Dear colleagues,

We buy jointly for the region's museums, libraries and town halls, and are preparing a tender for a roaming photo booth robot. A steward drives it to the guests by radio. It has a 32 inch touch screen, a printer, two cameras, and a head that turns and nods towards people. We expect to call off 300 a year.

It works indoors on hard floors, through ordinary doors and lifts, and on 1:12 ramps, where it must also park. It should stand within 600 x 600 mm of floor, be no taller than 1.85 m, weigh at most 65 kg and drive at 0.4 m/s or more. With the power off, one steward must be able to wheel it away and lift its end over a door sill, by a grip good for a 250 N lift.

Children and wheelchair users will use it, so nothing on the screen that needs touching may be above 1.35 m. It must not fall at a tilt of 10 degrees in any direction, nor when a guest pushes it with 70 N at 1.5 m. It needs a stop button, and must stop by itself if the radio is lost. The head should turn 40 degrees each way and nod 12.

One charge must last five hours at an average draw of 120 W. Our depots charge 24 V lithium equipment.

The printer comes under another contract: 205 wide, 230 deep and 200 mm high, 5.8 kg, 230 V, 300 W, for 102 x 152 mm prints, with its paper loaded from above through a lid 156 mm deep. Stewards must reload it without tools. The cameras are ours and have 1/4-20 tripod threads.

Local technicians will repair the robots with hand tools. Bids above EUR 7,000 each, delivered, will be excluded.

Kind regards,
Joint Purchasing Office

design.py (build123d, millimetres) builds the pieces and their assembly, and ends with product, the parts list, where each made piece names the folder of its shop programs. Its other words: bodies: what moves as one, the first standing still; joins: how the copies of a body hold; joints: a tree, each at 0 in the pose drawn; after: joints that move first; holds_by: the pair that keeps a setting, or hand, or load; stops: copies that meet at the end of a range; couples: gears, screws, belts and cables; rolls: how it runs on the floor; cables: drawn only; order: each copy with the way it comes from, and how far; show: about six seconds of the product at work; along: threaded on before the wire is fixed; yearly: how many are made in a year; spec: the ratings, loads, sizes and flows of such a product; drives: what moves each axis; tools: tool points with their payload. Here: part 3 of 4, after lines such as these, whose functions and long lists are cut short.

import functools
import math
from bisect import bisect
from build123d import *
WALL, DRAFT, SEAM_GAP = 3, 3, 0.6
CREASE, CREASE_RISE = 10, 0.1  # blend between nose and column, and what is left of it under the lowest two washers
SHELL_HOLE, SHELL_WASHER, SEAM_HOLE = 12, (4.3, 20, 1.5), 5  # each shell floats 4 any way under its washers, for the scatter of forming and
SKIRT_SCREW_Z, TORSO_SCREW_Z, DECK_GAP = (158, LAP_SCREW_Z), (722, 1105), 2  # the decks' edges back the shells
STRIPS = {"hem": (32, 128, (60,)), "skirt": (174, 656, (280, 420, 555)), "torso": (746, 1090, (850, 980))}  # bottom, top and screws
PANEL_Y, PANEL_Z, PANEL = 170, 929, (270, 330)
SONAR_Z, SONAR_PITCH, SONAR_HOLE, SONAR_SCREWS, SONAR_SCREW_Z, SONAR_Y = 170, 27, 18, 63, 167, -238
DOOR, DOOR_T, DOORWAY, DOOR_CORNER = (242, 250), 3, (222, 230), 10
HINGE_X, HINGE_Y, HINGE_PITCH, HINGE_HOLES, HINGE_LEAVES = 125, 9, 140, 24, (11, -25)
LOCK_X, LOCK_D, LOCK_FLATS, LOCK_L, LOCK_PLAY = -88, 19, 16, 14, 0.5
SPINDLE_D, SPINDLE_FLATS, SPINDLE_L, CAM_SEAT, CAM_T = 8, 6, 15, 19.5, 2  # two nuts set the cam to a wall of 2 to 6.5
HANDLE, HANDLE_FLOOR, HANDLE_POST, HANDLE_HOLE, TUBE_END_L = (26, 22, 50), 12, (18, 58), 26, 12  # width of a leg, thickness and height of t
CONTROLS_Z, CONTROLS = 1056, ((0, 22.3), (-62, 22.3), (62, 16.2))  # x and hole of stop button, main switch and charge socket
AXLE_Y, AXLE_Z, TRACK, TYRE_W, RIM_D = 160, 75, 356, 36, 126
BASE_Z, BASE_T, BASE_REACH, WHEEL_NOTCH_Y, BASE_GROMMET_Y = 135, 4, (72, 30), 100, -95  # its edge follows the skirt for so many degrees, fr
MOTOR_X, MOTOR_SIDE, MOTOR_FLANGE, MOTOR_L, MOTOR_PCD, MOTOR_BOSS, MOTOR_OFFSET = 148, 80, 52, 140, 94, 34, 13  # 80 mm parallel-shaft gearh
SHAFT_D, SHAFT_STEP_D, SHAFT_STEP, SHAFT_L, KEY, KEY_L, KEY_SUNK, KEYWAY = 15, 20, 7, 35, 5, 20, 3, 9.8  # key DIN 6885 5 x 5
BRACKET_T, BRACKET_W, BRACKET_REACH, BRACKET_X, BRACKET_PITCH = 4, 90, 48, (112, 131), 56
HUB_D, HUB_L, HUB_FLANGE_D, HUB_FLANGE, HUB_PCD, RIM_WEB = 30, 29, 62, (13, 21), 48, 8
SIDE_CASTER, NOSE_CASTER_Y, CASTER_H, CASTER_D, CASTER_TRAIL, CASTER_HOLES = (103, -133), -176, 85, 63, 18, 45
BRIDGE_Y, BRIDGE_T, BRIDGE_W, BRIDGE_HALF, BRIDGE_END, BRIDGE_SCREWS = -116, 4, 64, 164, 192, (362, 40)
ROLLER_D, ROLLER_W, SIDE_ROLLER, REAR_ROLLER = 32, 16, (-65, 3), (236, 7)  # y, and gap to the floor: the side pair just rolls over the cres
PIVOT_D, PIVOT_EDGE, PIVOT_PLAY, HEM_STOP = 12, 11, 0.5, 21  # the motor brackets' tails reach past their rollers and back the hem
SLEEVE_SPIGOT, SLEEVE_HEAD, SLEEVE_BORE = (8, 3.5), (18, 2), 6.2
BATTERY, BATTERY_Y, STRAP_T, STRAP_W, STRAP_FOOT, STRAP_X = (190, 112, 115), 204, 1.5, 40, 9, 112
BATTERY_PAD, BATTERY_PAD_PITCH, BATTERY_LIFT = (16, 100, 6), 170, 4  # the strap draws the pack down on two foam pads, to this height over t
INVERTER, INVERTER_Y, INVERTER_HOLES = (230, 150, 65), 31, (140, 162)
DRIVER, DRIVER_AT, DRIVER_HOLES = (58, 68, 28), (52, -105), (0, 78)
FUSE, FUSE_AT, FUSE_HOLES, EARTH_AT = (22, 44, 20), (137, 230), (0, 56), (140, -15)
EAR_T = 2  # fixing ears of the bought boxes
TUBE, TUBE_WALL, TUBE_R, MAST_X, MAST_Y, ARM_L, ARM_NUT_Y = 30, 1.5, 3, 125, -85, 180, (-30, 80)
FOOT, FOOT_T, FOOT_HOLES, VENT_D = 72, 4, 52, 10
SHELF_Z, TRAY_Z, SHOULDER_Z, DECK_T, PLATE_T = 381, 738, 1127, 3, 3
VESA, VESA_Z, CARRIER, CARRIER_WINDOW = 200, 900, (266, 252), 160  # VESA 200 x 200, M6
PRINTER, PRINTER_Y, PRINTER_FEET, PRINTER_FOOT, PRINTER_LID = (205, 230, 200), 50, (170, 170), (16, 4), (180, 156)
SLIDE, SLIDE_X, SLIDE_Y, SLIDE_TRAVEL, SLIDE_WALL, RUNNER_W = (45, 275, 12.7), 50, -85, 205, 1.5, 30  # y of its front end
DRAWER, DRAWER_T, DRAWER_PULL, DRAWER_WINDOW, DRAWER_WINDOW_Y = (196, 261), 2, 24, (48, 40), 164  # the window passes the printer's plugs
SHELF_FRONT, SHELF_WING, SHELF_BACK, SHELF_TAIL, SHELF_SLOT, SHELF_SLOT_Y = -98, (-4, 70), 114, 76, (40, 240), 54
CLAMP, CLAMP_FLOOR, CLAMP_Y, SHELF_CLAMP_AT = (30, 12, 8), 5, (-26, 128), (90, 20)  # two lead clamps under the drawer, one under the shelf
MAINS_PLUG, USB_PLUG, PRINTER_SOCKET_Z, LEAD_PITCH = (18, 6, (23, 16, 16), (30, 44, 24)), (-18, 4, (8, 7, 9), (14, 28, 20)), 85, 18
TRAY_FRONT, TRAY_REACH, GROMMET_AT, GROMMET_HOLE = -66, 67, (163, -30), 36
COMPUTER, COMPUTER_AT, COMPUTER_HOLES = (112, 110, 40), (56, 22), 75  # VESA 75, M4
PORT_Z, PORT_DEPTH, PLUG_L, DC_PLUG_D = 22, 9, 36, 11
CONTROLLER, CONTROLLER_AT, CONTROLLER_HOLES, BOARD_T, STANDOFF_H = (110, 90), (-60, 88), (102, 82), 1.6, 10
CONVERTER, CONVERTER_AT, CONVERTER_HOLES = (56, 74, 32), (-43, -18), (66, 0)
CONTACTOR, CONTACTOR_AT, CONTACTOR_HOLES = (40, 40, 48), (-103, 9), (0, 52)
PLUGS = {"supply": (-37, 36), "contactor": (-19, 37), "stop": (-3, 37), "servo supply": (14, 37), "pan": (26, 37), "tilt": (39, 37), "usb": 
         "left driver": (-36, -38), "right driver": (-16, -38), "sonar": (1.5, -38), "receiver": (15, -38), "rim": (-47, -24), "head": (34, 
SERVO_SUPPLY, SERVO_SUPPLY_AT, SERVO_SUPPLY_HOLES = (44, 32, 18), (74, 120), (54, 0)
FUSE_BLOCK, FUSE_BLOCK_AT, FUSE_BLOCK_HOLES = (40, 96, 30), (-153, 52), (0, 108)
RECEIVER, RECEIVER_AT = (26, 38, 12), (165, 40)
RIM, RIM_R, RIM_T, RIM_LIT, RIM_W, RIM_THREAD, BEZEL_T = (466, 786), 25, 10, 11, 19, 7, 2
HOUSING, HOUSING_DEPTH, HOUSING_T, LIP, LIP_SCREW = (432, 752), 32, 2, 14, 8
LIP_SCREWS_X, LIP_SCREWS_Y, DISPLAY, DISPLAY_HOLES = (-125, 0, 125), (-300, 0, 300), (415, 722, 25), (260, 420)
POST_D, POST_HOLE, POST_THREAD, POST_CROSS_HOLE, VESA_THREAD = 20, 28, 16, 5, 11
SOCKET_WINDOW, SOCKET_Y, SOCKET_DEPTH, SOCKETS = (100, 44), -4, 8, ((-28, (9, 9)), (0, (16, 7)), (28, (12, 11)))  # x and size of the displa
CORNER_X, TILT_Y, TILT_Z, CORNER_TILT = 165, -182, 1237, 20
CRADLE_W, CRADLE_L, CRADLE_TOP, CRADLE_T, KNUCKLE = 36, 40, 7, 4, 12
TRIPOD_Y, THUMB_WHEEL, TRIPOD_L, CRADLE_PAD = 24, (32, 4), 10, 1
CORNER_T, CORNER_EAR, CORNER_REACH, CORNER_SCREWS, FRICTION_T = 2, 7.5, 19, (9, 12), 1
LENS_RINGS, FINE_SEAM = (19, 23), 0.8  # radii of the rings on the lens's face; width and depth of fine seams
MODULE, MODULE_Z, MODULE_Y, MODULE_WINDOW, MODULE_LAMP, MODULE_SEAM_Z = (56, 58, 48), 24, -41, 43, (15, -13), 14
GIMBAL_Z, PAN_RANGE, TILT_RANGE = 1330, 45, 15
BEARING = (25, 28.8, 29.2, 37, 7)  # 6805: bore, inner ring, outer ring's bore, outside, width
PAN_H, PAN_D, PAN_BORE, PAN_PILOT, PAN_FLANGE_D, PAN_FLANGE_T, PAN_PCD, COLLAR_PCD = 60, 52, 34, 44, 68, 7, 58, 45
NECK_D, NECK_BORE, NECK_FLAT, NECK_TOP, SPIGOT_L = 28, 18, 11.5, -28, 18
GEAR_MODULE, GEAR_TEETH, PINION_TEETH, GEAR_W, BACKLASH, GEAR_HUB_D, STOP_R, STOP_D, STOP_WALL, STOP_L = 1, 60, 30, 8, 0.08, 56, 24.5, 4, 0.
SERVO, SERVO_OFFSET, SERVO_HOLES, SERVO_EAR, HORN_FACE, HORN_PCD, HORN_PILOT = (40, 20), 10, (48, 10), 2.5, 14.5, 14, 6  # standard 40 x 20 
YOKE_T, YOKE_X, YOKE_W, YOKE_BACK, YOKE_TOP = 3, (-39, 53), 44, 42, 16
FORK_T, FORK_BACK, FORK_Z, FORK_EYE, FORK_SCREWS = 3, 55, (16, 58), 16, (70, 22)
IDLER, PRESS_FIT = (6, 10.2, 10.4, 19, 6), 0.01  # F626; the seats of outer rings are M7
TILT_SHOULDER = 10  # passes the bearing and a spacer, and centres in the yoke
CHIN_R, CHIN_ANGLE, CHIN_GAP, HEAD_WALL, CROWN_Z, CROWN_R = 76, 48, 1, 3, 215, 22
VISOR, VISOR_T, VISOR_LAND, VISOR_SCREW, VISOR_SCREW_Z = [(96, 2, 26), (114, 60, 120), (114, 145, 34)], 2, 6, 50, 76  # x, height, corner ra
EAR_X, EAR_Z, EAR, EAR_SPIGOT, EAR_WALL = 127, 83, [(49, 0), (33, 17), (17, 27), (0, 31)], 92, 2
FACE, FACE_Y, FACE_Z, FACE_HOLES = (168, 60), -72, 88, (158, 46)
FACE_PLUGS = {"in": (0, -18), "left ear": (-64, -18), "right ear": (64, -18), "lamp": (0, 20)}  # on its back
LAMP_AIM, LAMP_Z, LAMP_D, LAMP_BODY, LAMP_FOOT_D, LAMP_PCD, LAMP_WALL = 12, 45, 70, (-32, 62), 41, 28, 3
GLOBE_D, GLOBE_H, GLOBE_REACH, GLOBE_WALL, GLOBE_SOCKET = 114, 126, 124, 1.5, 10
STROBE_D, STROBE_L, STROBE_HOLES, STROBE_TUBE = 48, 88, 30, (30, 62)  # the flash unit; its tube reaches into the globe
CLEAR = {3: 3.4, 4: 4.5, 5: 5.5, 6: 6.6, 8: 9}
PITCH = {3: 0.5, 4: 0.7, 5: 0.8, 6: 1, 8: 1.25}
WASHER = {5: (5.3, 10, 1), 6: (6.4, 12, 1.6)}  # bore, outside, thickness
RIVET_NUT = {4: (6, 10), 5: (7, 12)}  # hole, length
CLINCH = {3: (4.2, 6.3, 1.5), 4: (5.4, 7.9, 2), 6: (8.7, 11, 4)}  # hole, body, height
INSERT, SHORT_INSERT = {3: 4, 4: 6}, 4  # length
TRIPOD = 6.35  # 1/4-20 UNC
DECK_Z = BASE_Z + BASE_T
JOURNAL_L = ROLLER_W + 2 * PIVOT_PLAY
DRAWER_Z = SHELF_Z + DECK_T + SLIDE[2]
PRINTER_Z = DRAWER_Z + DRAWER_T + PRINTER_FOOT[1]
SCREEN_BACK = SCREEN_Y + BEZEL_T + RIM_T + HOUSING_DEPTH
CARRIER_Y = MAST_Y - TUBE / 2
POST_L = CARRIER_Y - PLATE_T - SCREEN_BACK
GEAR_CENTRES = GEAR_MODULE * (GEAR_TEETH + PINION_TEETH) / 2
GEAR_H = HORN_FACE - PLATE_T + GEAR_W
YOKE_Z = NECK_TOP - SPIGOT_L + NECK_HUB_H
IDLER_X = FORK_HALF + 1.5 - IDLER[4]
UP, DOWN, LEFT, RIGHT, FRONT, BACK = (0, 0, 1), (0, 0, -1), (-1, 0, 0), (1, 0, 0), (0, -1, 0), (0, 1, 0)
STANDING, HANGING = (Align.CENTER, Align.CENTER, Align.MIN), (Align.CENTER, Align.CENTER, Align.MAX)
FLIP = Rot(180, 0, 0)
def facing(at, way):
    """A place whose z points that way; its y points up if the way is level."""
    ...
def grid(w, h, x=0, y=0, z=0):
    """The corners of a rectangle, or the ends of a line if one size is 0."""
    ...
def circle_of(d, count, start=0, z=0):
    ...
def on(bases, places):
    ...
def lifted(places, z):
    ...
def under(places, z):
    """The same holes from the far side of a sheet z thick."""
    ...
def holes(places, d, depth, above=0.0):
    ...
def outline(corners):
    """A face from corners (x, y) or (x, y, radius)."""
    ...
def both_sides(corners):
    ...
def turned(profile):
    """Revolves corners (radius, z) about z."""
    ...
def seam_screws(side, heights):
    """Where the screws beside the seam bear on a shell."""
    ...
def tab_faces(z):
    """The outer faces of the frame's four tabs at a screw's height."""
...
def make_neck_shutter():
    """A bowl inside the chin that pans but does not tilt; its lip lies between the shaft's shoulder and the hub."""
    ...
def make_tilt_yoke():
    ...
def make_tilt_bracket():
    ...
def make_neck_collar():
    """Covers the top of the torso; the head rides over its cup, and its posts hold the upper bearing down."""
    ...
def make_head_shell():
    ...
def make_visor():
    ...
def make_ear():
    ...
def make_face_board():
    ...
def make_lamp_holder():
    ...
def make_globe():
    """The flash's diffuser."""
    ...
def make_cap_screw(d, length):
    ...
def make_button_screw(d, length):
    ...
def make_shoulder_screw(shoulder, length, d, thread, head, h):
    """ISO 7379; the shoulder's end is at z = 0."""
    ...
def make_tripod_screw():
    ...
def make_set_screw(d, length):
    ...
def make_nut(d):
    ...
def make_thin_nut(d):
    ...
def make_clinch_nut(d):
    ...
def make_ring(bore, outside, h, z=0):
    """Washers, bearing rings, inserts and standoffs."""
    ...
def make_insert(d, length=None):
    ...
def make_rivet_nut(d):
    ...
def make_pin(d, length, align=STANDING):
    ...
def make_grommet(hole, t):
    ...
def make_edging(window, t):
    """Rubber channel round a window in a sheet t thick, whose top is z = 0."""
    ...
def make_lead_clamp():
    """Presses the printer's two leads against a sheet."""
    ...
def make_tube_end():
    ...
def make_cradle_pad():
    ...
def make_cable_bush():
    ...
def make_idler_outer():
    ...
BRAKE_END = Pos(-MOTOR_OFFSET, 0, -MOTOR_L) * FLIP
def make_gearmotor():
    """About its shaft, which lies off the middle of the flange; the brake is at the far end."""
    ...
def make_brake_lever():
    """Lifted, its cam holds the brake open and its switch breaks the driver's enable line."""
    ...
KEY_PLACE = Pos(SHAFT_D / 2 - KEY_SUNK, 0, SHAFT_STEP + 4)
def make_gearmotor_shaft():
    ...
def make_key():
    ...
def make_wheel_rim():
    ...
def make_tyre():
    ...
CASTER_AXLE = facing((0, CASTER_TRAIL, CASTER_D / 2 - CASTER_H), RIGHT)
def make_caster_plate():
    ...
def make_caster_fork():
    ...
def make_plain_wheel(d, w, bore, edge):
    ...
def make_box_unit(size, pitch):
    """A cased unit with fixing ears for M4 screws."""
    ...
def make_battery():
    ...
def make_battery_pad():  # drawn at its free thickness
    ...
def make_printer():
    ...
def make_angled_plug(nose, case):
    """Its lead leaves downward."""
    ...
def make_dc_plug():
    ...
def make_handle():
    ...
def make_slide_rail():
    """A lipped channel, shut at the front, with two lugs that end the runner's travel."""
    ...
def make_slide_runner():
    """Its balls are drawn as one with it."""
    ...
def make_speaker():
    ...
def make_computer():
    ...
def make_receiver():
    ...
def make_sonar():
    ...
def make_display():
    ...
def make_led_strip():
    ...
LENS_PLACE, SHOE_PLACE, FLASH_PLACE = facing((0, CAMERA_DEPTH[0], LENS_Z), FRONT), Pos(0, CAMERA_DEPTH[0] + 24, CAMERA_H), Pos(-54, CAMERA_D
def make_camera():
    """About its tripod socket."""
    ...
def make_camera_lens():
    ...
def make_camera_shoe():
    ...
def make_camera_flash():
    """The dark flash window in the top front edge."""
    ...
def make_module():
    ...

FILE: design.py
def make_module_window():
    with BuildPart() as window:
        with BuildSketch(Plane.XZ):
            RectangleRounded(MODULE_WINDOW, MODULE_WINDOW, 5)
        extrude(amount=-2)
        holes([facing((0, 0, 0), FRONT)], 14, 0.6)
        holes([facing((MODULE_LAMP[0], 0, MODULE_LAMP[1]), FRONT)], 3, 0.6)  # status lamp
    return window.part


def make_module_foot():
    """About its tripod socket."""
    with BuildPart() as foot:
        with BuildSketch(Plane.XZ.offset(-MODULE_Y - 12)):
            add(outline(both_sides([(17, 0), (17, 5), (23, 11), (23, MODULE_Z - 7), (25, MODULE_Z - 6), (25, MODULE_Z - 1), (18, MODULE_Z)])))
        extrude(amount=-38)
        with Locations((0, MODULE_Y + 12, MODULE_SEAM_Z)):  # seam between the foot and its clip
            Box(MODULE[0], 2 * FINE_SEAM, FINE_SEAM, mode=Mode.SUBTRACT)
        holes([FLIP], TRIPOD, 7)
    return foot.part

def make_servo():
    """The face of its ears toward the horn is z = 0."""
    with BuildPart() as servo:
        with Locations((SERVO_OFFSET, 0, 0)):
            Box(SERVO_HOLES[0] + 7, SERVO[1] - 1, SERVO_EAR, align=HANGING)
            with Locations((0, 0, 8)):
                Box(*SERVO, 38, align=HANGING)
        Cylinder(7, 10, align=STANDING)
        holes([Pos(0, 0, 10)], 6, 8)
        holes(SERVO_FIXINGS, CLEAR[3], SERVO_EAR)
    return servo.part


def make_servo_horn():
    r = HORN_PILOT / 2 - 0.02
    with BuildPart() as horn:
        turned([(0, 2.05), (r, 2.05), (r, 10.1), (10, 10.1), (10, HORN_FACE), (r, HORN_FACE), (r, HORN_FACE + 2), (0, HORN_FACE + 2)])
        holes(lifted(HORN_FIXINGS, HORN_FACE), 3, 5)
    return horn.part


def make_flash_unit():
    d, length = STROBE_TUBE
    with BuildPart() as flash:
        turned([(0, 0), (STROBE_D / 2, 0), (STROBE_D / 2, STROBE_L, 2), (d / 2, STROBE_L), (d / 2, STROBE_L + length, d / 3), (0, STROBE_L + length)])
        holes(under(grid(STROBE_HOLES, 0), 0), 3, 8)
    return flash.part


def make_hinge(leaf):
    """Leaf 0 stands on the hatch, leaf 1 on the door; the pin lies along y."""
    x, floor = -HINGE_LEAVES[leaf], leaf * DOOR_T - HINGE_Y
    near, far = math.copysign(4.3, x), x + math.copysign(6, x)
    with BuildPart() as hinge:
        with Locations(((near + far) / 2, 0, floor)):
            Box(abs(far - near), 40, -floor, align=STANDING)
        for y, length in ([(0, 19.8)] if leaf else [(-15, 10), (15, 10)]):
            with Locations((0, y, 0)):
                Cylinder(4, length, rotation=(90, 0, 0))
            with Locations((near / 2, y, 0)):
                Box(abs(near), length, 3.5, align=HANGING)
        Cylinder(2.03 if leaf else 2, 40, rotation=(90, 0, 0), mode=Mode.SUBTRACT if leaf else Mode.ADD)
        holes(under(HINGE_FIXINGS[leaf], 0), 4, 5.5)
    return hinge.part


def make_lock():
    with BuildPart() as lock:
        extrude(double_d(LOCK_D, LOCK_FLATS), -LOCK_L)
        Cylinder(LOCK_D / 2 + 2, 3, align=STANDING)
        Hole(6)
    return lock.part


def make_lock_knob():
    with BuildPart() as knob:
        turned([(0, -LOCK_L - 0.1), (5.97, -LOCK_L - 0.1), (5.97, 3.1), (8, 3.1), (8, 5), (0, 5)])
        with Locations((0, 0, 5)):
            Box(3, 20, 12, align=STANDING)
        with BuildSketch(Plane.XY.offset(-LOCK_L)):
            add(double_d(SPINDLE_D, SPINDLE_FLATS))
        extrude(amount=-SPINDLE_L)
    return knob.part


def make_lock_cam():
    grip, seat = -DOOR_T - WALL - LOCK_PLAY, -CAM_SEAT
    with BuildPart() as cam:
        with BuildSketch(Plane.XZ):
            add(outline([(-9, seat), (-9, seat - CAM_T), (17, seat - CAM_T), (21, grip - CAM_T), (34, grip - CAM_T), (34, grip), (19.5, grip), (15.5, seat)]))
        extrude(amount=8, both=True)
        extrude(double_d(SPINDLE_D + 0.1, SPINDLE_FLATS + 0.1), -LOCK_L - SPINDLE_L, mode=Mode.SUBTRACT)
    return cam.part


def make_panel_part(d, head, h, deep):
    """A round switch or socket for a panel hole."""
    with BuildPart() as part:
        turned([(0, -deep), (d / 2, -deep), (d / 2, 0), (d / 2 + 3, 0), (d / 2 + 3, h / 2), (head / 2, h / 2 + 0.5), (head / 2, h, h / 5), (0, h)])
    return part.part


def make_panel_nut(d):
    with BuildPart() as nut:
        with BuildSketch():
            RegularPolygon(d / 2 + 2.5, 6, major_radius=False)
            Circle(d / 2, mode=Mode.SUBTRACT)
        extrude(amount=3)
    return nut.part


# ================================================================ Places in the product
BASE, SHELF, TRAY, SHOULDER = (Pos(0, 0, z) for z in (BASE_Z, SHELF_Z, TRAY_Z, SHOULDER_Z))
GIMBAL = Pos(0, 0, GIMBAL_Z)
NECK = Pos(0, 0, SHOULDER_Z - GEAR_H)
NECK_HUB = GIMBAL * Pos(0, 0, NECK_TOP - SPIGOT_L)
CROWN = GIMBAL * Pos(0, 0, CROWN_Z)
HUBS = lifted(MOTORS, SHAFT_STEP)
WHEELS = lifted(MOTORS, TRACK / 2 - MOTOR_X)
CASTER_FIXINGS = on(CASTERS, grid(CASTER_HOLES, CASTER_HOLES, z=BRIDGE_T))
ROLLERS = lifted(PIVOTS, -BRACKET_T - JOURNAL_L / 2)
DECK_ARMS = [facing((x, MAST_Y + TUBE / 2, z - TUBE / 2), BACK) for z in (SHELF_Z, TRAY_Z, SHOULDER_Z) for x in (-MAST_X, MAST_X)]
SHELL_SCREWS = [place for heights in (SKIRT_SCREW_Z, TORSO_SCREW_Z) for side in (-1, 1) for place in seam_screws(side, heights)]
SHELL_SCREWS[:2] = lifted(SHELL_SCREWS[:2], CREASE_RISE)
SHELL_NUTS = [place for z, t in ((SKIRT_SCREW_Z[0], BASE_T), (TORSO_SCREW_Z[1], PLATE_T), (TORSO_SCREW_Z[0], DECK_T)) for place in under(tab_faces(z), t)]
SHELL_RIVETS = LAP_FIXINGS[-1] + LAP_FIXINGS[1] + on([COVER_FACE], COVER_FIXINGS)
SEAM_SIDES, SEAM_SCREWS = [Rot(0, 0, 180), Pos()], [place for places in STRIP_SCREWS.values() for place in places]
RAILS = on([SHELF], lifted(SLIDES, DECK_T))
PRINTER_PLACE, COMPUTER_PLACE = Pos(0, PRINTER_Y, PRINTER_Z), TRAY * Pos(*COMPUTER_AT, DECK_T)
CLAMP_NUTS = on([Pos(0, 0, DRAWER_Z)], DRAWER_CLAMPS) + [SHELF * SHELF_CLAMP]
LEAD_CLAMPS = under(CLAMP_NUTS[:2], DRAWER_T) + under(CLAMP_NUTS[2:], DECK_T)
HANDLE_ROOTS = on([HANDLE_ROOT], HANDLE_FIXINGS)
SERVOS = [SHOULDER * PAN_SERVO, GIMBAL * TILT_SERVO]
PAN_BEARINGS = [SHOULDER, SHOULDER * Pos(0, 0, PAN_H - BEARING[4])]
IDLER_PLACE, YOKE_EYE = (GIMBAL * facing((x, 0, 0), RIGHT) for x in (IDLER_X, YOKE_X[1]))
CAMERA_SEAT, MODULE_SEAT = on(CORNERS, [Pos(0, TRIPOD_Y, CRADLE_TOP + CRADLE_PAD)])
CORNER_SIDES = on(CORNERS, [facing((hand * CRADLE_W / 2, 0, 0), (hand, 0, 0)) for hand in (-1, 1)])
HINGE_PLACES = on([HATCH_FACE], HINGES)
LOCK_PLACE = DOOR_FACE * Pos(-LOCK_X, 0)
STROBE_PLACE = CROWN * LAMP_AXIS * Pos(0, 0, LAMP_BODY[0] + LAMP_WALL)
GLOBE_PLACE = CROWN * LAMP_AXIS * Pos(0, 0, GLOBE_REACH)


def placed(piece, places):
    return [place * piece for place in places]


if __name__ == "__main__":
    assembly = Compound(children=[
        BASE * make_base_plate(),  # Base plate-1
        AXLES[0] * make_motor_bracket(-1),  # Left motor bracket-1
        AXLES[1] * make_motor_bracket(1),  # Right motor bracket-1
        BRIDGE * make_caster_bridge(),  # Caster bridge-1
        Pos() * make_side_member(-1),  # Left side member-1
        Pos() * make_side_member(1),  # Right side member-1
        *placed(make_clinch_nut(6), under(on([BASE], CHASSIS_FIXINGS), BASE_T + BRACKET_T)),  # Bracket nut
        *placed(make_cap_screw(6, 12), on([BASE], CHASSIS_FIXINGS)),  # Bracket screw
        *placed(make_gearmotor(), MOTORS),  # Gearmotor
        *placed(make_gearmotor_shaft(), MOTORS),  # Gearmotor shaft
        *placed(make_brake_lever(), on(MOTORS, [BRAKE_END])),  # Brake lever
        *placed(make_clinch_nut(6), on(MOTORS, lifted(MOTOR_FIXINGS, BRACKET_T))),  # Motor nut
        *placed(make_cap_screw(6, 60), on(MOTORS, under(MOTOR_FIXINGS, MOTOR_FLANGE))),  # Motor screw
        *placed(make_key(), on(MOTORS, [KEY_PLACE])),  # Key
        *placed(make_wheel_hub(), HUBS),  # Wheel hub
        *placed(make_ring(5.3, 25, 1.5), lifted(HUBS, HUB_L)),  # Hub washer
        *placed(make_cap_screw(5, 12), lifted(HUBS, HUB_L + 1.5)),  # Hub screw
        *placed(make_wheel_rim(), WHEELS),  # Wheel rim
        *placed(make_tyre(), WHEELS),  # Tyre
        *placed(make_cap_screw(5, 16), on(HUBS, circle_of(HUB_PCD, 4, 45, HUB_FLANGE[1] + RIM_WEB))),  # Wheel screw
        *placed(make_plain_wheel(ROLLER_D, ROLLER_W, PIVOT_D + 0.1, 3), ROLLERS),  # Anti-tip roller
        *placed(make_pivot_sleeve(), lifted(PIVOTS, -BRACKET_T)),  # Pivot sleeve
        *placed(make_ring(*WASHER[6]), PIVOTS),  # Pivot washer
        *placed(make_button_screw(6, 35), lifted(PIVOTS, WASHER[6][2])),  # Pivot screw
        *placed(make_nut(6), under(PIVOTS, BRACKET_T + JOURNAL_L + SLEEVE_HEAD[1])),  # Pivot nut
        *placed(make_caster_plate(), CASTERS),  # Caster plate
        *placed(make_caster_fork(), CASTERS),  # Caster fork
        *placed(make_plain_wheel(CASTER_D, 24, 8, 5), on(CASTERS, [CASTER_AXLE])),  # Caster wheel
        *placed(make_clinch_nut(6), CASTER_FIXINGS),  # Caster nut
        *placed(make_button_screw(6, 12), under(CASTER_FIXINGS, BRIDGE_T + 3)),  # Caster screw
        *placed(make_clinch_nut(6), under(on([BASE], FOOT_FIXINGS + STRAP_FIXINGS), BASE_T)),  # Base nut
        Pos(0, BASE_GROMMET_Y, DECK_Z) * make_grommet(GROMMET_HOLE, BASE_T),  # Base grommet-1
        *placed(make_battery_pad(), grid(BATTERY_PAD_PITCH, 0, y=BATTERY_Y, z=DECK_Z)),  # Battery pad
        Pos(0, BATTERY_Y, DECK_Z + BATTERY_LIFT) * make_battery(),  # Battery-1
        Pos(0, BATTERY_Y, DECK_Z) * make_battery_strap(),  # Battery strap-1
        *placed(make_cap_screw(6, 10), on([BASE], lifted(STRAP_FIXINGS, STRAP_T))),  # Strap screw
        Pos(0, INVERTER_Y, DECK_Z) * make_box_unit(INVERTER, INVERTER_HOLES),  # Inverter-1
        *placed(make_box_unit(DRIVER, DRIVER_HOLES), on([BASE], DRIVERS)),  # Motor driver
        BASE * FUSES[0] * make_box_unit(FUSE, FUSE_HOLES),  # Main fuse-1
        BASE * FUSES[1] * make_box_unit(FUSE, FUSE_HOLES),  # Charge fuse-1
        BASE * EARTH * make_ring(4.3, 9, EAR_T),  # Earth lug-1
        *placed(make_button_screw(4, 6), on([BASE], lifted(BOX_FIXINGS, EAR_T))),  # Box screw

        *placed(make_mast_foot(), on([BASE], FEET)),  # Mast foot
        *placed(make_cap_screw(6, 12), on([BASE], lifted(FOOT_FIXINGS, FOOT_T))),  # Foot screw
        *placed(make_mast_upright(), on([BASE], lifted(FEET, FOOT_T))),  # Mast upright
        *placed(make_mast_crossbar(), [facing((-CROSSBAR_L / 2, MAST_Y, z - TUBE / 2), RIGHT) for z in (SHELF_Z, TRAY_Z)]),  # Mast crossbar
        *placed(make_deck_arm(), DECK_ARMS),  # Deck arm
        *placed(make_rivet_nut(5), on(DECK_ARMS[:4], ARM_NUTS)),  # Rivet nut
        *placed(make_tube_end(), HANDLE_ROOTS),  # Tube end
        facing((0, CARRIER_Y, VESA_Z), FRONT) * make_screen_carrier(),  # Screen carrier-1
        SHOULDER * make_shoulder_plate(),  # Shoulder plate-1
        SHELF * make_printer_shelf(),  # Printer shelf-1
        SHELF * Pos(0, SHELF_SLOT_Y, DECK_T) * make_edging(SHELF_SLOT, DECK_T),  # Shelf grommet-1
        *placed(make_slide_rail(), RAILS),  # Slide rail
        *placed(make_slide_runner(), RAILS),  # Slide runner
        *placed(make_clinch_nut(4), under(on(RAILS, RAIL_FIXINGS), SLIDE_WALL + DECK_T)),  # Shelf nut
        *placed(make_button_screw(4, 8), on(RAILS, RAIL_FIXINGS)),  # Rail screw
        Pos(0, 0, DRAWER_Z) * make_printer_drawer(),  # Printer drawer-1
        *placed(make_button_screw(4, 8), on(RAILS, lifted(RUNNER_FIXINGS, DRAWER_T))),  # Drawer screw
        Pos(0, DRAWER_WINDOW_Y, DRAWER_Z + DRAWER_T) * make_edging(DRAWER_WINDOW, DRAWER_T),  # Drawer grommet-1
        *placed(make_clinch_nut(4), CLAMP_NUTS),  # Lead clamp nut
        *placed(make_lead_clamp(), LEAD_CLAMPS),  # Lead clamp
        *placed(make_button_screw(4, 10), lifted(LEAD_CLAMPS, CLAMP_FLOOR)),  # Lead clamp screw
        PRINTER_PLACE * make_printer(),  # Printer-1
        PRINTER_PLACE * PRINTER_SOCKETS[0] * make_angled_plug(*MAINS_PLUG[2:]),  # Mains plug-1
        PRINTER_PLACE * PRINTER_SOCKETS[1] * make_angled_plug(*USB_PLUG[2:]),  # USB plug-1
        *placed(make_button_screw(4, 10), under(on([PRINTER_PLACE], PRINTER_FIXINGS), DRAWER_T)),  # Printer screw
        TRAY * make_electronics_tray(),  # Electronics tray-1
        *placed(make_button_screw(5, 12), on([SHELF, TRAY], DECK_FIXINGS)),  # Deck screw
        COMPUTER_PLACE * make_computer(),  # Computer-1
        COMPUTER_PLACE * PORT_PLACES["supply"] * make_dc_plug(),  # DC plug-1
        *placed(make_button_screw(4, 8), under(on([TRAY], COMPUTER_FIXINGS), DECK_T)),  # Computer screw
        *placed(make_ring(3, CLINCH[3][0], STANDOFF_H), on([TRAY], lifted(STANDOFFS, -DECK_T))),  # Standoff
        TRAY * Pos(*CONTROLLER_AT, STANDOFF_H) * make_controller_board(),  # Controller board-1
        *placed(make_button_screw(3, 6), on([TRAY], lifted(STANDOFFS, STANDOFF_H - DECK_T + BOARD_T))),  # Board screw
        TRAY * Pos(*CONVERTER_AT, DECK_T) * make_box_unit(CONVERTER, CONVERTER_HOLES),  # Converter-1
        TRAY * Pos(*SERVO_SUPPLY_AT, DECK_T) * make_box_unit(SERVO_SUPPLY, SERVO_SUPPLY_HOLES),  # Servo supply-1
        TRAY * Pos(*FUSE_BLOCK_AT, DECK_T) * make_box_unit(FUSE_BLOCK, FUSE_BLOCK_HOLES),  # Fuse block-1
        TRAY * Pos(*CONTACTOR_AT, DECK_T) * make_box_unit(CONTACTOR, CONTACTOR_HOLES),  # Contactor-1
        *placed(make_clinch_nut(4), under(on([TRAY], CONVERTER_FIXINGS), DECK_T)),  # Converter nut
        *placed(make_button_screw(4, 8), on([TRAY], lifted(CONVERTER_FIXINGS, EAR_T))),  # Converter screw
        TRAY * Pos(*RECEIVER_AT, DECK_T) * make_receiver(),  # Radio receiver-1
        *placed(make_grommet(GROMMET_HOLE, DECK_T), on([TRAY], GROMMETS)),  # Tray grommet

        Pos() * make_skirt_front(),  # Skirt front-1
        Pos() * make_skirt_rear(),  # Skirt rear-1
        Pos() * make_torso_front(),  # Torso front-1
        Pos() * make_torso_rear(),  # Torso rear-1
        *placed(make_clinch_nut(4), SHELL_NUTS),  # Shell nut
        *placed(make_ring(*SHELL_WASHER), SHELL_SCREWS),  # Shell washer
        *placed(make_button_screw(4, 12), lifted(SHELL_SCREWS, SHELL_WASHER[2])),  # Shell screw
        *placed(make_rivet_nut(4), SHELL_RIVETS),  # Shell rivet nut
        *placed(make_lap_strip("hem"), SEAM_SIDES),  # Hem strip
        *placed(make_lap_strip("skirt"), SEAM_SIDES),  # Skirt strip
        *placed(make_lap_strip("torso"), SEAM_SIDES),  # Torso strip
        *placed(make_insert(4, SHORT_INSERT), lifted(SEAM_SCREWS, -WALL - 0.6)),  # Seam insert
        *placed(make_button_screw(4, 8), SEAM_SCREWS),  # Seam screw
        Pos() * make_print_chute(),  # Print chute-1
        Pos() * make_sensor_holder(),  # Sensor holder-1
        facing((0, SONAR_Y, SONAR_Z), FRONT) * make_sonar(),  # Ultrasonic sensor-1
        *placed(make_insert(3), lifted(SONAR_FIXINGS, -WALL - 0.1)),  # Sensor insert
        *placed(make_button_screw(3, 8), SONAR_FIXINGS),  # Sensor screw
        HATCH_FACE * make_door(),  # Door-1
        *placed(make_hinge(0), HINGE_PLACES),  # Hinge base
        *placed(make_hinge(1), HINGE_PLACES),  # Hinge leaf
        *placed(make_button_screw(4, 8), under(on(HINGE_PLACES, HINGE_FIXINGS[0]), WALL) + under(on(HINGE_PLACES, HINGE_FIXINGS[1]), DOOR_T)),  # Hinge screw
        LOCK_PLACE * make_lock(),  # Lock-1
        LOCK_PLACE * make_lock_knob(),  # Lock knob-1
        *placed(make_panel_nut(LOCK_D), under([LOCK_PLACE], DOOR_T)),  # Lock nut
        LOCK_PLACE * make_lock_cam(),  # Lock cam-1
        *placed(make_thin_nut(SPINDLE_D), lifted([LOCK_PLACE], -CAM_SEAT) + under([LOCK_PLACE], CAM_SEAT + CAM_T)),  # Cam nut
        COVER_FACE * make_service_cover(),  # Service cover-1
        *placed(make_button_screw(4, 10), on([COVER_FACE], lifted(COVER_FIXINGS, DOOR_T))),  # Cover screw
        CONTROL_PLACES[0] * make_panel_part(22, 40, 30, 42),  # Stop button-1
        CONTROL_PLACES[1] * make_panel_part(22, 20, 10, 36),  # Main switch-1
        CONTROL_PLACES[2] * make_panel_part(16, 15, 6, 18),  # Charge socket-1
        *placed(make_panel_nut(22), under(CONTROL_PLACES[:2], WALL)),  # Switch nut
        *placed(make_panel_nut(16), under(CONTROL_PLACES[2:], WALL)),  # Socket nut
        *placed(make_handle_post(), HANDLE_ROOTS),  # Handle post
        HANDLE_ROOT * Pos(0, 0, HANDLE_POST[1]) * make_handle(),  # Handle-1
        *placed(make_cap_screw(8, 80), lifted(HANDLE_ROOTS, HANDLE_POST[1] + HANDLE_FLOOR)),  # Handle screw

        SCREEN * make_screen_housing(),  # Screen housing-1
        *placed(make_screen_post(), on([SCREEN], POSTS)),  # Screen post
        *placed(make_pin(6, 25, HANGING), on([SCREEN], lifted(POSTS, HOUSING_T + VESA_THREAD - 2))),  # Post stud
        *placed(make_cap_screw(6, 16), under(on([SCREEN], POSTS), POST_L + PLATE_T)),  # Carrier screw
        SCREEN * SOCKET_PLACE * Pos(0, 0, HOUSING_T) * make_edging(SOCKET_WINDOW, HOUSING_T),  # Screen grommet-1
        *placed(make_speaker(), on([SCREEN], SPEAKERS)),  # Speaker
        SCREEN * make_display(),  # Touch display-1
        *placed(make_button_screw(4, 8), under(on([SCREEN], grid(*DISPLAY_HOLES)), 0)),  # Display screw
        SCREEN * Pos(0, 0, HOUSING_DEPTH) * make_light_rim(),  # Light rim-1
        SCREEN * Pos(0, 0, HOUSING_DEPTH + 1) * make_led_strip(),  # LED strip-1
        *placed(make_button_screw(3, 8), under(on([SCREEN], LIP_FIXINGS), HOUSING_T - HOUSING_DEPTH)),  # Rim screw
        SCREEN * Pos(0, 0, HOUSING_DEPTH + RIM_T) * make_bezel(),  # Bezel-1
        *placed(make_corner_bracket(), CORNERS),  # Corner bracket
        *placed(make_clinch_nut(4), under(on(CORNERS, CORNER_FIXINGS), HOUSING_T)),  # Corner nut
        *placed(make_button_screw(4, 6), on(CORNERS, lifted(CORNER_FIXINGS, CORNER_T))),  # Corner screw
        *placed(make_cradle(), CORNERS),  # Cradle
        *placed(make_ring(5.3, 10, FRICTION_T), CORNER_SIDES),  # Friction washer
        *placed(make_cap_screw(5, 50), lifted(CORNER_SIDES[::2], FRICTION_T + CORNER_T)),  # Clamp screw
        *placed(make_nut(5), lifted(CORNER_SIDES[1::2], FRICTION_T + CORNER_T)),  # Clamp nut
        *placed(make_cradle_pad(), [CAMERA_SEAT, MODULE_SEAT]),  # Cradle pad
        *placed(make_tripod_screw(), under([CAMERA_SEAT, MODULE_SEAT], CRADLE_PAD + CRADLE_T)),  # Tripod screw
        CAMERA_SEAT * make_camera(),  # Camera-1
        CAMERA_SEAT * LENS_PLACE * make_camera_lens(),  # Camera lens-1
        CAMERA_SEAT * SHOE_PLACE * make_camera_shoe(),  # Camera shoe-1
        CAMERA_SEAT * FLASH_PLACE * make_camera_flash(),  # Camera flash-1
        MODULE_SEAT * make_module_foot(),  # Module foot-1
        MODULE_SEAT * Pos(0, MODULE_Y, MODULE_Z + MODULE[1] / 2) * make_module(),  # Corner module-1
        MODULE_SEAT * Pos(0, MODULE_Y, MODULE_Z + MODULE[1] / 2) * make_module_window(),  # Module window-1

        SHOULDER * make_pan_housing(),  # Pan housing-1
        *placed(make_button_screw(4, 10), under(on([SHOULDER], PAN_FIXINGS), 0)),  # Housing screw
        *placed(make_ring(*BEARING[2:]), PAN_BEARINGS),  # Pan bearing outer
        *placed(make_ring(*BEARING[:2], BEARING[4]), PAN_BEARINGS),  # Pan bearing inner
        NECK * make_pan_shaft(),  # Pan shaft-1

        NECK * make_pan_gear(),  # Pan gear-1
        NECK * SET_SCREWS[0] * Pos(0, 0, 16) * make_set_screw(5, 16),  # Gear set screw-1
        SHOULDER * Pos(0, -STOP_R, PLATE_T - 0.5) * make_ring(STOP_D - 2 * STOP_WALL, STOP_D, STOP_L, -STOP_L),  # Stop pin-1
        *placed(make_servo(), SERVOS),  # Servo
        *placed(make_servo_horn(), SERVOS),  # Servo horn
        *placed(make_cap_screw(3, 6), under(on(SERVOS[:1], SERVO_FIXINGS), SERVO_EAR) + on(SERVOS[1:], SERVO_FIXINGS)),  # Servo screw
        NECK * Pos(0, GEAR_CENTRES) * make_pan_pinion(),  # Pan pinion-1
        *placed(make_cap_screw(3, 12), on(SERVOS[:1], lifted(HORN_FIXINGS, HORN_FACE + GEAR_W))),  # Pinion screw
        GIMBAL * make_neck_collar(),  # Neck collar-1
        *placed(make_cap_screw(3, 10), on([SHOULDER], lifted(COLLAR_FIXINGS, PAN_H + 3))),  # Collar screw
        NECK_HUB * make_neck_hub(),  # Neck hub-1
        GIMBAL * make_neck_shutter(),  # Neck shutter-1
        NECK * SET_SCREWS[1] * Pos(0, 0, 8) * make_set_screw(5, 8),  # Hub set screw-1
        GIMBAL * make_tilt_yoke(),  # Tilt yoke-1
        *placed(make_button_screw(4, 10), on([GIMBAL], lifted(NECK_FIXINGS, YOKE_Z + YOKE_T))),  # Yoke screw
        *placed(make_cable_bush(), [NECK * FLIP, GIMBAL * Pos(0, 0, YOKE_Z + YOKE_T)]),  # Neck bush
        GIMBAL * make_tilt_bracket(),  # Tilt bracket-1
        *placed(make_button_screw(3, 6), on(SERVOS[1:], lifted(HORN_FIXINGS, HORN_FACE + FORK_T))),  # Horn screw
        IDLER_PLACE * make_idler_outer(),  # Tilt bearing outer-1
        IDLER_PLACE * make_ring(*IDLER[:2], IDLER[4]),  # Tilt bearing inner-1
        YOKE_EYE * make_ring(IDLER[0] + 0.1, 10, IDLER_X - YOKE_X[1]),  # Tilt spacer-1
        IDLER_PLACE * Pos(0, 0, IDLER[4] - TILT_SHOULDER) * make_shoulder_screw(IDLER[0], TILT_SHOULDER, 5, 9.5, 10, 4.5),  # Tilt pivot-1
        YOKE_EYE * Pos(0, 0, -YOKE_T) * FLIP * make_ring(*WASHER[5]),  # Tilt washer-1
        YOKE_EYE * Pos(0, 0, -YOKE_T - WASHER[5][2]) * FLIP * make_nut(5),  # Tilt nut-1
        GIMBAL * make_head_shell(),  # Head shell-1
        *placed(make_insert(4), on([GIMBAL], FORK_FIXINGS)),  # Head insert
        *placed(make_cap_screw(4, 10), on([GIMBAL], lifted(FORK_FIXINGS, FORK_T))),  # Head screw
        GIMBAL * FACE_PLACE * make_face_board(),  # Face board-1
        *placed(make_insert(3), on([GIMBAL * FACE_PLACE], grid(*FACE_HOLES)) + on([GIMBAL], lifted(VISOR_FIXINGS, -VISOR_T - 0.45))),  # Face insert
        *placed(make_button_screw(3, 6), on([GIMBAL * FACE_PLACE], grid(*FACE_HOLES, z=BOARD_T))),  # Face screw
        GIMBAL * make_visor(),  # Visor-1
        *placed(make_button_screw(3, 6), on([GIMBAL], VISOR_FIXINGS)),  # Visor screw
        *placed(make_ear(), on([GIMBAL], EARS)),  # Ear
        *placed(make_pin(30, 4), on([GIMBAL], lifted(EARS, -EAR_WALL))),  # Ear light
        CROWN * make_lamp_holder(),  # Lamp holder-1
        *placed(make_insert(4), under(on([CROWN], LAMP_FIXINGS), 0)),  # Lamp insert
        *placed(make_cap_screw(4, 12), under(on([CROWN], LAMP_FIXINGS), 6)),  # Lamp screw
        STROBE_PLACE * make_flash_unit(),  # Flash unit-1
        *placed(make_button_screw(3, 10), under(on([STROBE_PLACE], grid(STROBE_HOLES, 0)), LAMP_WALL)),  # Flash screw
        GLOBE_PLACE * make_globe(),  # Globe-1
    ])


# ================================================================ The product; left and right are as the guest sees them
def some(name, first, last=None):
    """Copies first to last, or the first so many."""
    return [f"{name}-{k}" for k in (range(first, last + 1) if last else range(1, first + 1))]


def made(name, material, finish):
    return {name: {"folder": name.lower().replace(" ", "_"), "material": material, "finish": finish}}


def standard(size, *names, **more):
    return {name: {"bought": size, **more} for name in names}


def unit(name, sold_as, finish, material, grams, threads=()):
    return {name: {"bought": sold_as, "finish": finish, "material": material, "grams": grams, **({"threads": threads} if threads else {})}}


def threads(places, d, depth, male=False, pitch=None):
    return [{"male": male, "d": d, "pitch": pitch or PITCH[d], "from": list(p.position), "to": list((p * Pos(0, 0, -depth)).position)} for p in places]


def joined(how, copies, to):
    return [[copy, other, how] for copy, other in zip(copies, to if isinstance(to, list) else [to] * len(copies))]


def put(copies, way=None, travel=60, **more):
    return {"put": [copies] if isinstance(copies, str) else copies, **({"from": list(way), "travel": travel} if way else {}), **more}


def each(copies, places, travel=25):
    """One step a copy, along the axis of its place."""
    return [put(copy, Plane(place).z_dir, travel) for copy, place in zip(copies, places)]


def group(name, steps, way=None, travel=300, **more):
    return [{"group": name, "steps": steps}, put("@" + name, way, travel, **more)]


def hinge(name, base, at, axis, **more):
    return {"name": name, "type": "hinge", "on": base, "moves": name, "at": list(at.position), "axis": list(axis), **more}


def shell_steps(first):
    """A shell's four washers and screws; they are tightened once its seams are set."""
    return [step for name in ("Shell washer", "Shell screw") for step in each(some(name, first, first + 3), SHELL_SCREWS[first - 1:])]


def roller_steps(k):
    """Sleeve and roller go on to their bracket from inside, the screw from outside."""
    out = Plane(PIVOTS[k - 1]).z_dir
    return [*group(f"roller {k}", [put(f"Pivot sleeve-{k}"), put(f"Anti-tip roller-{k}", out, 30)], -out, 20),
            put(f"Pivot washer-{k}", out, 20), put(f"Pivot screw-{k}", out, 45), put(f"Pivot nut-{k}", -out, 20)]


def member_steps(k):
    return [put(MEMBERS[k]), put(some("Bracket nut", 3 * k + 13, 3 * k + 15), DOWN, 20), *roller_steps(k + 3)]


def drive_steps(k, out):
    four = (4 * k + 1, 4 * k + 4)
    return [put(BRACKETS[k]), put(some("Bracket nut", *four), DOWN, 20), put(some("Motor nut", *four), out, 20),
            put([f"Gearmotor-{k + 1}", f"Gearmotor shaft-{k + 1}", f"Brake lever-{k + 1}"], -Vector(out), 120), put(some("Motor screw", *four), -Vector(out), 160), *roller_steps(k + 1)]


def strip_steps(name, first):
    """Both strips of a kind, each with its inserts, go into the front shell."""
    count, steps = len(STRIPS[name][2]), []
    for k, inward in enumerate((RIGHT, LEFT)):
        start = first + k * count
        inserts = each(some("Seam insert", start, start + count - 1), SEAM_SCREWS[start - 1:], 10)
        steps += group(f"{name} strip {k + 1}", [put(f"{name.capitalize()} strip-{k + 1}"), *inserts], inward, 30)
    return steps


def hub_steps(k, out):
    return [put(f"Key-{k + 1}", Plane(MOTORS[k]).x_dir, 15), put(f"Wheel hub-{k + 1}", out), put(f"Hub washer-{k + 1}", out), put(f"Hub screw-{k + 1}", out)]


def wheel_steps(k, out):
    return [put([f"Wheel rim-{k + 1}", f"Tyre-{k + 1}"], out, 80), put(some("Wheel screw", 4 * k + 1, 4 * k + 4), out)]


def corner_steps(k, parts):
    return [*group(f"cradle {k}", [put(f"Cradle-{k}"), put(f"Cradle pad-{k}", UP, 20), put(f"Tripod screw-{k}", DOWN, 20)], UP, 60),
            put(some("Friction washer", 2 * k - 1, 2 * k), path=[[0, 12, 0], [0, 40, 0]]), put(f"Clamp screw-{k}", LEFT, 70), put(f"Clamp nut-{k}", RIGHT, 20), put(parts, UP, 30)]


def lead(d, *stops, finish="black rubber"):
    """A cable through points of the frame; a body's name among them holds for the points after it."""
    points, base = [], "frame"
    for stop in stops:
        if isinstance(stop, str):
            base = stop
        else:
            points.append((base, Vector(stop)))
    runs = [(b[1] - a[1]).normalized() for a, b in zip(points, points[1:])]
    ways = [runs[0], *(a + b for a, b in zip(runs, runs[1:])), runs[-1]]
    return {"d": d, "finish": finish, "through": [[base, list(p), list(way.normalized())] for (base, p), way in zip(points, ways)]}


def plug(name, rise=40):
    """Up from a socket of the controller."""
    x, y = (a + b for a, b in zip(CONTROLLER_AT, PLUGS[name]))
    return [(x, y, TRAY_Z + STANDOFF_H + BOARD_T + z) for z in (0, rise)]


def fuse_way(column, row, rise=35):
    """Up from a terminal of the fuse block."""
    return [(FUSE_BLOCK_AT[0] + 9 * column, FUSE_BLOCK_AT[1] + 16 * row, TRAY_Z + DECK_T + FUSE_BLOCK[2] + z) for z in (0, rise)]


def face_plug(name):
    """Back from a socket of the face board."""
    return [(FACE_PLUGS[name][0], FACE_Y + y, GIMBAL_Z + FACE_Z + FACE_PLUGS[name][1]) for y in (0, 22)]


def down_mast(hand, dx, dy, top=TRAY_Z + 45, bottom=SHELF_Z - 60):
    """Through a grommet of the tray and down beside the mast."""
    return [(hand * GROMMET_AT[0] + dx, GROMMET_AT[1] + dy, z) for z in (top, TRAY_Z - 30, SHELF_Z + 60, bottom)]


def to_screen(dx, dz, end=-30):
    """Through the carrier and the torso's window."""
    return [(dx, y, VESA_Z + dz) for y in (CARRIER_Y + 15, CARRIER_Y + end)]


def into_display(k):
    """Straight in to a socket on the display's back."""
    x = SOCKETS[k][0]
    return [*to_screen(x, SOCKET_Y), (x, SCREEN_BACK - 5 - SOCKET_DEPTH, VESA_Z + SOCKET_Y)]


def port(name):
    """Straight out of a socket of the computer, for the length of its plug."""
    return [tuple((COMPUTER_PLACE * PORT_PLACES[name] * Pos(0, 0, z)).position) for z in (-PORT_DEPTH, PLUG_L)]


def front_port(name):
    """On from the plug, and up behind the screen's carrier."""
    x, y, z = port(name)[1]
    return [*port(name), (x, y - 15, z + 8), (x, y - 21, z + 27)]


def to_printer(plug):
    """Through the shelf's clamp, down in a loop for the drawer's travel, up through the slot, and by the drawer's two clamps and its window to the plug."""
    at, d, _, case = plug
    x, (aside, y), back = math.copysign(LEAD_PITCH / 2, at), SHELF_CLAMP_AT, PRINTER_Y + PRINTER[1] / 2
    fixed, low, drop = SHELF_Z - d / 2, DRAWER_Z - d / 2, CLAMP_Y[0] - 28
    return [(aside + x, y - 32, fixed - 26), *[(aside + x, y + k, fixed) for k in (-8, -6, 6, 8)], (aside + x, y + 32, fixed - 26), (aside + x - 8, y + 32, 290), (aside / 2 + x, y + 4, 250),
            "drawer", (x + 10, drop + 18, 295), (x, drop, low - 45), (x, drop, low - 20), *[(x, CLAMP_Y[0] + k, low) for k in (-8, -6)], *[(x, CLAMP_Y[1] + k, low) for k in (4, 6)],
            (x, back - 20, low - 2), (x, back - 7, low - 2), (x, back + 12, low + 18), *[(at, back + case[2] / 2, PRINTER_Z + PRINTER_SOCKET_Z - 0.75 * case[1] - k) for k in (6, 0)]]


def to_corner(hand, dx, body, end):
    """Through the torso's window and up behind the screen to a camera."""
    return [*to_screen(hand * (8 + dx), 15, -32), (hand * (11 + dx), -147, 922), (hand * (30 + dx), -151, 965), (hand * (45 + dx), -151, 1100),
            (hand * (120 + dx), -140, 1190), (hand * (160 + dx), -102, 1240), body, (hand * (CORNER_X + 2 * dx), -115, 1280), (hand * (CORNER_X + 2 * dx), end, 1288)]


def up_neck(dx, dy):
    """Through the hollow pan shaft."""
    top = GIMBAL_Z + YOKE_Z + YOKE_T
    return [(dx, dy, SHOULDER_Z - 70), "head pan", *[(dx, dy, z) for z in (SHOULDER_Z - GEAR_H, top - 20, top)]]


def control_back(k, deep, dx=0, dz=0):
    """Forward from a switch or socket of the rear panel."""
    return [(CONTROLS[k][0] + dx, PANEL_Y - deep - y, CONTROLS_Z + dz) for y in (0, 25)]


STEEL, SHEET, ALLOY, ALLOY_SHEET = "mild steel S235", "steel DC01", "aluminium 6061-T6", "aluminium 5052-H32"
WHITE, BLACK, FRAME, RED = "#f3f2f0 paint", "black paint", "dark grey paint", "red rubber"
GEARMOTOR = "geared brushless motor 24 V 60 W, 50:1, 60 rpm, 7 N m, with Hall sensors and spring-applied 0.08 N m brake with latching hand release and its switch, 80 mm flange, shaft for 450 N radial"
WHEEL, CASTER = "polyurethane wheel 150 x 36 on aluminium centre", "swivel plate caster, 63 mm polyurethane wheel, 60 kg"
SERVO_UNIT, CAMERA, MODULE_UNIT = "metal-geared servo 6 V 3.4 N m with potentiometer and disc horn", "mirrorless camera with lens, USB 5 V", "USB webcam 8 MP, 5 V, on tripod foot"
DOOR_HINGE, CAM_LOCK = "offset screw-on hinge 40 mm, zinc", "quarter-turn cam lock 19 mm with wing knob, detent and M8 spindle for an adjustable grip"
DRAWER_SLIDE = "ball-bearing drawer slide 45 x 275, 205 travel, with hold-in detent, 12 kg a pair lying flat"
BRACKETS, MEMBERS = ["Left motor bracket-1", "Right motor bracket-1"], ["Left side member-1", "Right side member-1"]
CAMERA_PARTS = ["Camera-1", "Camera lens-1", "Camera shoe-1", "Camera flash-1"]
MODULE_PARTS = ["Module foot-1", "Corner module-1", "Module window-1"]
CASTER_NAMES, ROLLER_NAMES = ["front left", "front right", "nose"], ["rear left", "rear right", "left", "right"]

product = {
    "name": "Roaming photo booth robot",
    "yearly": 300,
    "pieces": {
        **made("Base plate", STEEL, FRAME), **made("Left motor bracket", STEEL, FRAME), **made("Right motor bracket", STEEL, FRAME), **made("Caster bridge", STEEL, FRAME),
        **made("Left side member", STEEL, FRAME), **made("Right side member", STEEL, FRAME), **made("Pivot sleeve", "phosphor bronze", "bronze"),
        **made("Handle post", ALLOY, "aluminium"), **made("Wheel hub", ALLOY, "aluminium"), **made("Battery strap", ALLOY_SHEET, "aluminium"),
        **made("Mast foot", STEEL, FRAME), **made("Mast upright", STEEL, FRAME), **made("Mast crossbar", STEEL, FRAME), **made("Deck arm", STEEL, FRAME),
        **made("Screen carrier", STEEL, FRAME), **made("Shoulder plate", STEEL, FRAME), **made("Printer shelf", ALLOY_SHEET, "aluminium"),
        **made("Printer drawer", ALLOY_SHEET, "aluminium"), **made("Electronics tray", ALLOY_SHEET, "aluminium"), **made("Controller board", "FR4", "green plastic"),
        **made("Skirt front", "ABS", WHITE), **made("Skirt rear", "ABS", WHITE), **made("Torso front", "ABS", WHITE), **made("Torso rear", "ABS", WHITE),
        **made("Hem strip", "ABS", "#f3f2f0 plastic"), **made("Skirt strip", "ABS", "#f3f2f0 plastic"), **made("Torso strip", "ABS", "#f3f2f0 plastic"),
        **made("Print chute", "ABS", "#f3f2f0 plastic"), **made("Sensor holder", "PA12", "black plastic"), **made("Door", "ABS", WHITE), **made("Service cover", "ABS", WHITE),
        **made("Screen housing", ALLOY_SHEET, WHITE), **made("Screen post", ALLOY, "aluminium"), **made("Light rim", "acrylic", "#c4defc plastic"), **made("Bezel", "acrylic", "#0c0c12 plastic"),
        **made("Corner bracket", SHEET, BLACK), **made("Cradle", ALLOY, "black aluminium"),
        **made("Pan housing", ALLOY, "aluminium"), **made("Pan shaft", ALLOY, "aluminium"), **made("Pan gear", ALLOY, "aluminium"), **made("Pan pinion", "brass C360", "brass"),
        **made("Neck collar", "ABS", WHITE), **made("Neck hub", ALLOY, "aluminium"), **made("Tilt yoke", STEEL, "zinc steel"), **made("Tilt bracket", ALLOY_SHEET, "aluminium"),
        **made("Head shell", "PA12", WHITE), **made("Face board", "FR4", "black plastic"), **made("Visor", "acrylic", "#0a0a0c plastic"), **made("Ear", "PC", "#f3f2f0 plastic"),
        **made("Neck shutter", "PA12", "white plastic"), **made("Lamp holder", "PA12", BLACK), **made("Globe", "PC", "#ecebe9 plastic"),

        **unit("Gearmotor", GEARMOTOR, "#2a3f8f paint", "aluminium", 2200), **unit("Gearmotor shaft", GEARMOTOR, "steel", "steel", 120, threads([Pos(0, 0, SHAFT_L)], 5, 12)),
        **unit("Key", "parallel key DIN 6885 A 5x5x20", "steel", "steel", 3.7), **unit("Hub washer", "penny washer M5 25 x 1.5", "zinc steel", "steel", 5.5),
        **unit("Wheel rim", WHEEL, "aluminium", "aluminium", 330), **unit("Tyre", WHEEL, "dark grey rubber", "polyurethane", 210),
        **unit("Caster plate", CASTER, "zinc steel", "steel", 130), **unit("Caster fork", CASTER, "zinc steel", "steel", 105), **unit("Caster wheel", CASTER, "grey plastic", "polyurethane", 75),
        **unit("Brake lever", GEARMOTOR, "red paint", "steel", 70), **unit("Anti-tip roller", "nylon roller 32 x 16 with 12 mm plain bore, 80 kg", "black plastic", "PA6", 12),
        **unit("Handle", "bridge handle, 250 between M8 through holes, 1500 N", "#d8d8d6 plastic", "PA6-GF30", 150),
        **unit("Tube end", "weld-in threaded tube end M8 for 30 x 30 x 1.5", FRAME, STEEL, 60, threads([Pos()], 8, TUBE_END_L)),
        **unit("Shell washer", "penny washer M4 20 x 1.5, painted", WHITE, "steel", 3.5), **unit("Lead clamp", "twin cable clamp for 6 and 4 mm leads", "black plastic", "PA6", 2),
        **unit("Mains plug", "angled IEC 60320 C13 plug, moulded on the printer's 3 x 0.75 mm2 lead", "black plastic", "PVC", 35),
        **unit("USB plug", "angled USB B plug, moulded on its lead", "black plastic", "PVC", 9), **unit("DC plug", "barrel plug 5.5 x 2.5, moulded on its lead", "black plastic", "PVC", 6),
        **unit("Tilt pivot", "shoulder screw ISO 7379 6 x 10, M5", "blackened steel", "steel", 6, threads([Pos()], 5, 9.5, True)), **unit("Tilt spacer", "spacer ring 6 x 10 x 1.5", "steel", "steel", 0.6),
        **unit("Tripod screw", "tripod thumb screw 1/4-20 UNC x 10 with 32 mm wheel", "black aluminium", "aluminium", 10, threads([Pos()], TRIPOD, TRIPOD_L, True, 1.27)),
        **unit("Cradle pad", "self-adhesive rubber pad for a tripod plate, 1 mm", "black rubber", "rubber", 1.5),
        **unit("Slide rail", DRAWER_SLIDE, "zinc steel", "steel", 170), **unit("Slide runner", DRAWER_SLIDE, "zinc steel", "steel", 140, threads(RUNNER_FIXINGS, 4, 8)),
        **unit("Stop pin", "slotted spring pin ISO 8752 4 x 16", "blackened steel", "spring steel", 1),  # 4.4 when free; drawn as fitted and without its slot
        **unit("Rivet nut", "flush blind rivet nut M5", "zinc steel", "steel", 1.8, threads([Pos()], 5, RIVET_NUT[5][1])),
        **unit("Shell rivet nut", "flush blind rivet nut M4 for plastics", "aluminium", "aluminium", 0.5, threads([Pos()], 4, RIVET_NUT[4][1])),
        **unit("Battery", "lithium-ion battery pack 24 V 30 Ah with protection board (BMS) and thermistor", "#2f7fc1 plastic", "ABS", 4200),
        **unit("Battery pad", "self-adhesive closed-cell EPDM foam strip 16 x 6, 100 long", "black rubber", "foam", 1.5),
        **unit("Inverter", "sine inverter 24 V to 230 V 600 W, isolated, with fan", "black aluminium", "aluminium", 1900),
        **unit("Motor driver", "brushless motor driver 24 V 10 A with Hall inputs, isolated enable input and output for the motor's brake", "black aluminium", "aluminium", 160),
        **unit("Main fuse", "MIDI fuse holder with 50 A fuse", "black plastic", "PA6", 40), **unit("Charge fuse", "blade fuse holder with 7.5 A fuse", "black plastic", "PA6", 25),
        **unit("Fuse block", "split-bus mini blade fuse block with negative bus: fuses of 25, 25, 7.5 and 5 A, and behind the contactor 10, 10, 3 and 1 A", "black plastic", "PA6", 150), **unit("Earth lug", "ring terminal M4 with toothed washer", "zinc steel", "copper", 1),
        **unit("Contactor", "sealed DC contactor 80 A with 24 V 3 W coil, rated to close on capacitors", "black plastic", "PA6", 150),
        **unit("Printer", "top-loading dye-sublimation kiosk printer 230 V 300 W, holds each 102 x 152 print until it is taken", "dark grey plastic", "ABS", 5800, threads(under(PRINTER_FIXINGS, 0), 4, 10)),
        **unit("Computer", "mini computer 12 V 30 W with fan", "black plastic", "aluminium", 550, threads(under(grid(COMPUTER_HOLES, COMPUTER_HOLES), 0), 4, 8)),
        **unit("Converter", "DC converter 24 V to 12 V 10 A", "aluminium", "aluminium", 240), **unit("Servo supply", "DC converter 24 V to 6 V 5 A", "black plastic", "ABS", 50),
        **unit("Radio receiver", "radio receiver 2.4 GHz 5 V, 4 channels, with fail-safe", "black plastic", "ABS", 12),
        **unit("Tray grommet", "rubber grommet for a 36 mm hole, 3 mm sheet", "black rubber", "rubber", 4), **unit("Drawer grommet", "rubber grommet edging for 2 mm sheet, 160 long", "black rubber", "rubber", 3),
        **unit("Shelf grommet", "rubber grommet edging for 3 mm sheet, 545 long, adhesive lined", "black rubber", "rubber", 11),
        **unit("Screen grommet", "rubber grommet edging for 2 mm sheet, 270 long", "black rubber", "rubber", 5), **unit("Speaker", "slim box loudspeaker 8 ohm 5 W", "black plastic", "ABS", 45),
        **unit("Base grommet", "rubber grommet for a 36 mm hole, 4 mm sheet", "black rubber", "rubber", 4), **unit("Neck bush", "ribbed push-in cable bush for an 18 mm hole", "black plastic", "PA6", 1),
        **unit("Ultrasonic sensor", "ultrasonic range sensor 5 V 15 mA", "black plastic", "FR4", 9),
        **unit("Hinge base", DOOR_HINGE, "chrome", "zinc", 35, threads(under(HINGE_FIXINGS[0], 0), 4, 5.5)), **unit("Hinge leaf", DOOR_HINGE, "chrome", "zinc", 45, threads(under(HINGE_FIXINGS[1], 0), 4, 5.5)),
        **unit("Lock", CAM_LOCK, "chrome", "zinc", 20, threads([Pos()], LOCK_D, LOCK_L, True, 1)), **unit("Lock knob", CAM_LOCK, "chrome", "zinc", 20, threads([Pos(0, 0, -LOCK_L)], SPINDLE_D, SPINDLE_L, True)),
        **unit("Lock cam", "cranked cam 34 mm for a cam lock", "zinc steel", "steel", 10), **unit("Lock nut", "panel nut M19x1", "zinc steel", "steel", 5, threads([FLIP], LOCK_D, 3, pitch=1)),
        **unit("Switch nut", "panel nut M22x1", "zinc steel", "steel", 6, threads([FLIP], 22, 3, pitch=1)), **unit("Socket nut", "panel nut M16x1", "zinc steel", "steel", 4, threads([FLIP], 16, 3, pitch=1)),
        **unit("Stop button", "emergency stop switch 22 mm, latching, normally closed, 24 V 3 A", "red plastic", "PA6", 45, threads([Pos()], 22, 42, True, 1)),
        **unit("Main switch", "battery isolator switch with 22 mm neck, 24 V 75 A", "black plastic", "PA6", 30, threads([Pos()], 22, 36, True, 1)),
        **unit("Charge socket", "charge socket 16 mm with break contact, 29.4 V 5 A", "chrome", "zinc", 16, threads([Pos()], 16, 18, True, 1)),
        **unit("Touch display", "open-frame touch display 31.5 inch, 12 V 45 W, with video and touch boards and 2 x 5 W amplifier", "#b9ab9a plastic", "glass", 5200, threads(under(grid(*DISPLAY_HOLES), -HOUSING_T), 4, 10) + threads(under(POSTS, -HOUSING_T), 6, VESA_THREAD)),
        **unit("LED strip", "addressable RGB COB LED strip 12 V 12 W, current regulated, 5 mm wide, 2.3 m, self-adhesive", "white plastic", "silicone", 45),
        **unit("Camera", CAMERA, "#eeeeee plastic", "ABS", 340, threads([FLIP], TRIPOD, 7, pitch=1.27)), **unit("Camera lens", CAMERA, "#101010 plastic", "ABS", 120),
        **unit("Camera shoe", CAMERA, "#181818 plastic", "ABS", 5), **unit("Camera flash", CAMERA, "#555050 plastic", "PC", 1),
        **unit("Module foot", MODULE_UNIT, "#3d4644 plastic", "ABS", 35, threads([FLIP], TRIPOD, 7, pitch=1.27)), **unit("Corner module", MODULE_UNIT, "#e8e8e6 plastic", "ABS", 105),
        **unit("Module window", MODULE_UNIT, "#0c0c0c plastic", "PC", 4),
        **unit("Servo", SERVO_UNIT, "black plastic", "aluminium", 60), **unit("Servo horn", SERVO_UNIT, "aluminium", "aluminium", 6, threads(lifted(HORN_FIXINGS, HORN_FACE), 3, 4.4)),
        **unit("Tilt bearing outer", "flanged ball bearing F626 6 x 19 x 6", "steel", "steel", 8), **unit("Tilt bearing inner", "flanged ball bearing F626 6 x 19 x 6", "steel", "steel", 2.5),
        **unit("Ear light", "LED module 24 V 0.5 W, current regulated, 30 mm", "white plastic", "PC", 4),
        **unit("Flash unit", "xenon flash unit 50 Ws with LED modelling lamp and isolated sync input, 24 V 1 A while it charges, cased", "white plastic", "PC", 250, threads(under(grid(STROBE_HOLES, 0), 0), 3, 8)),
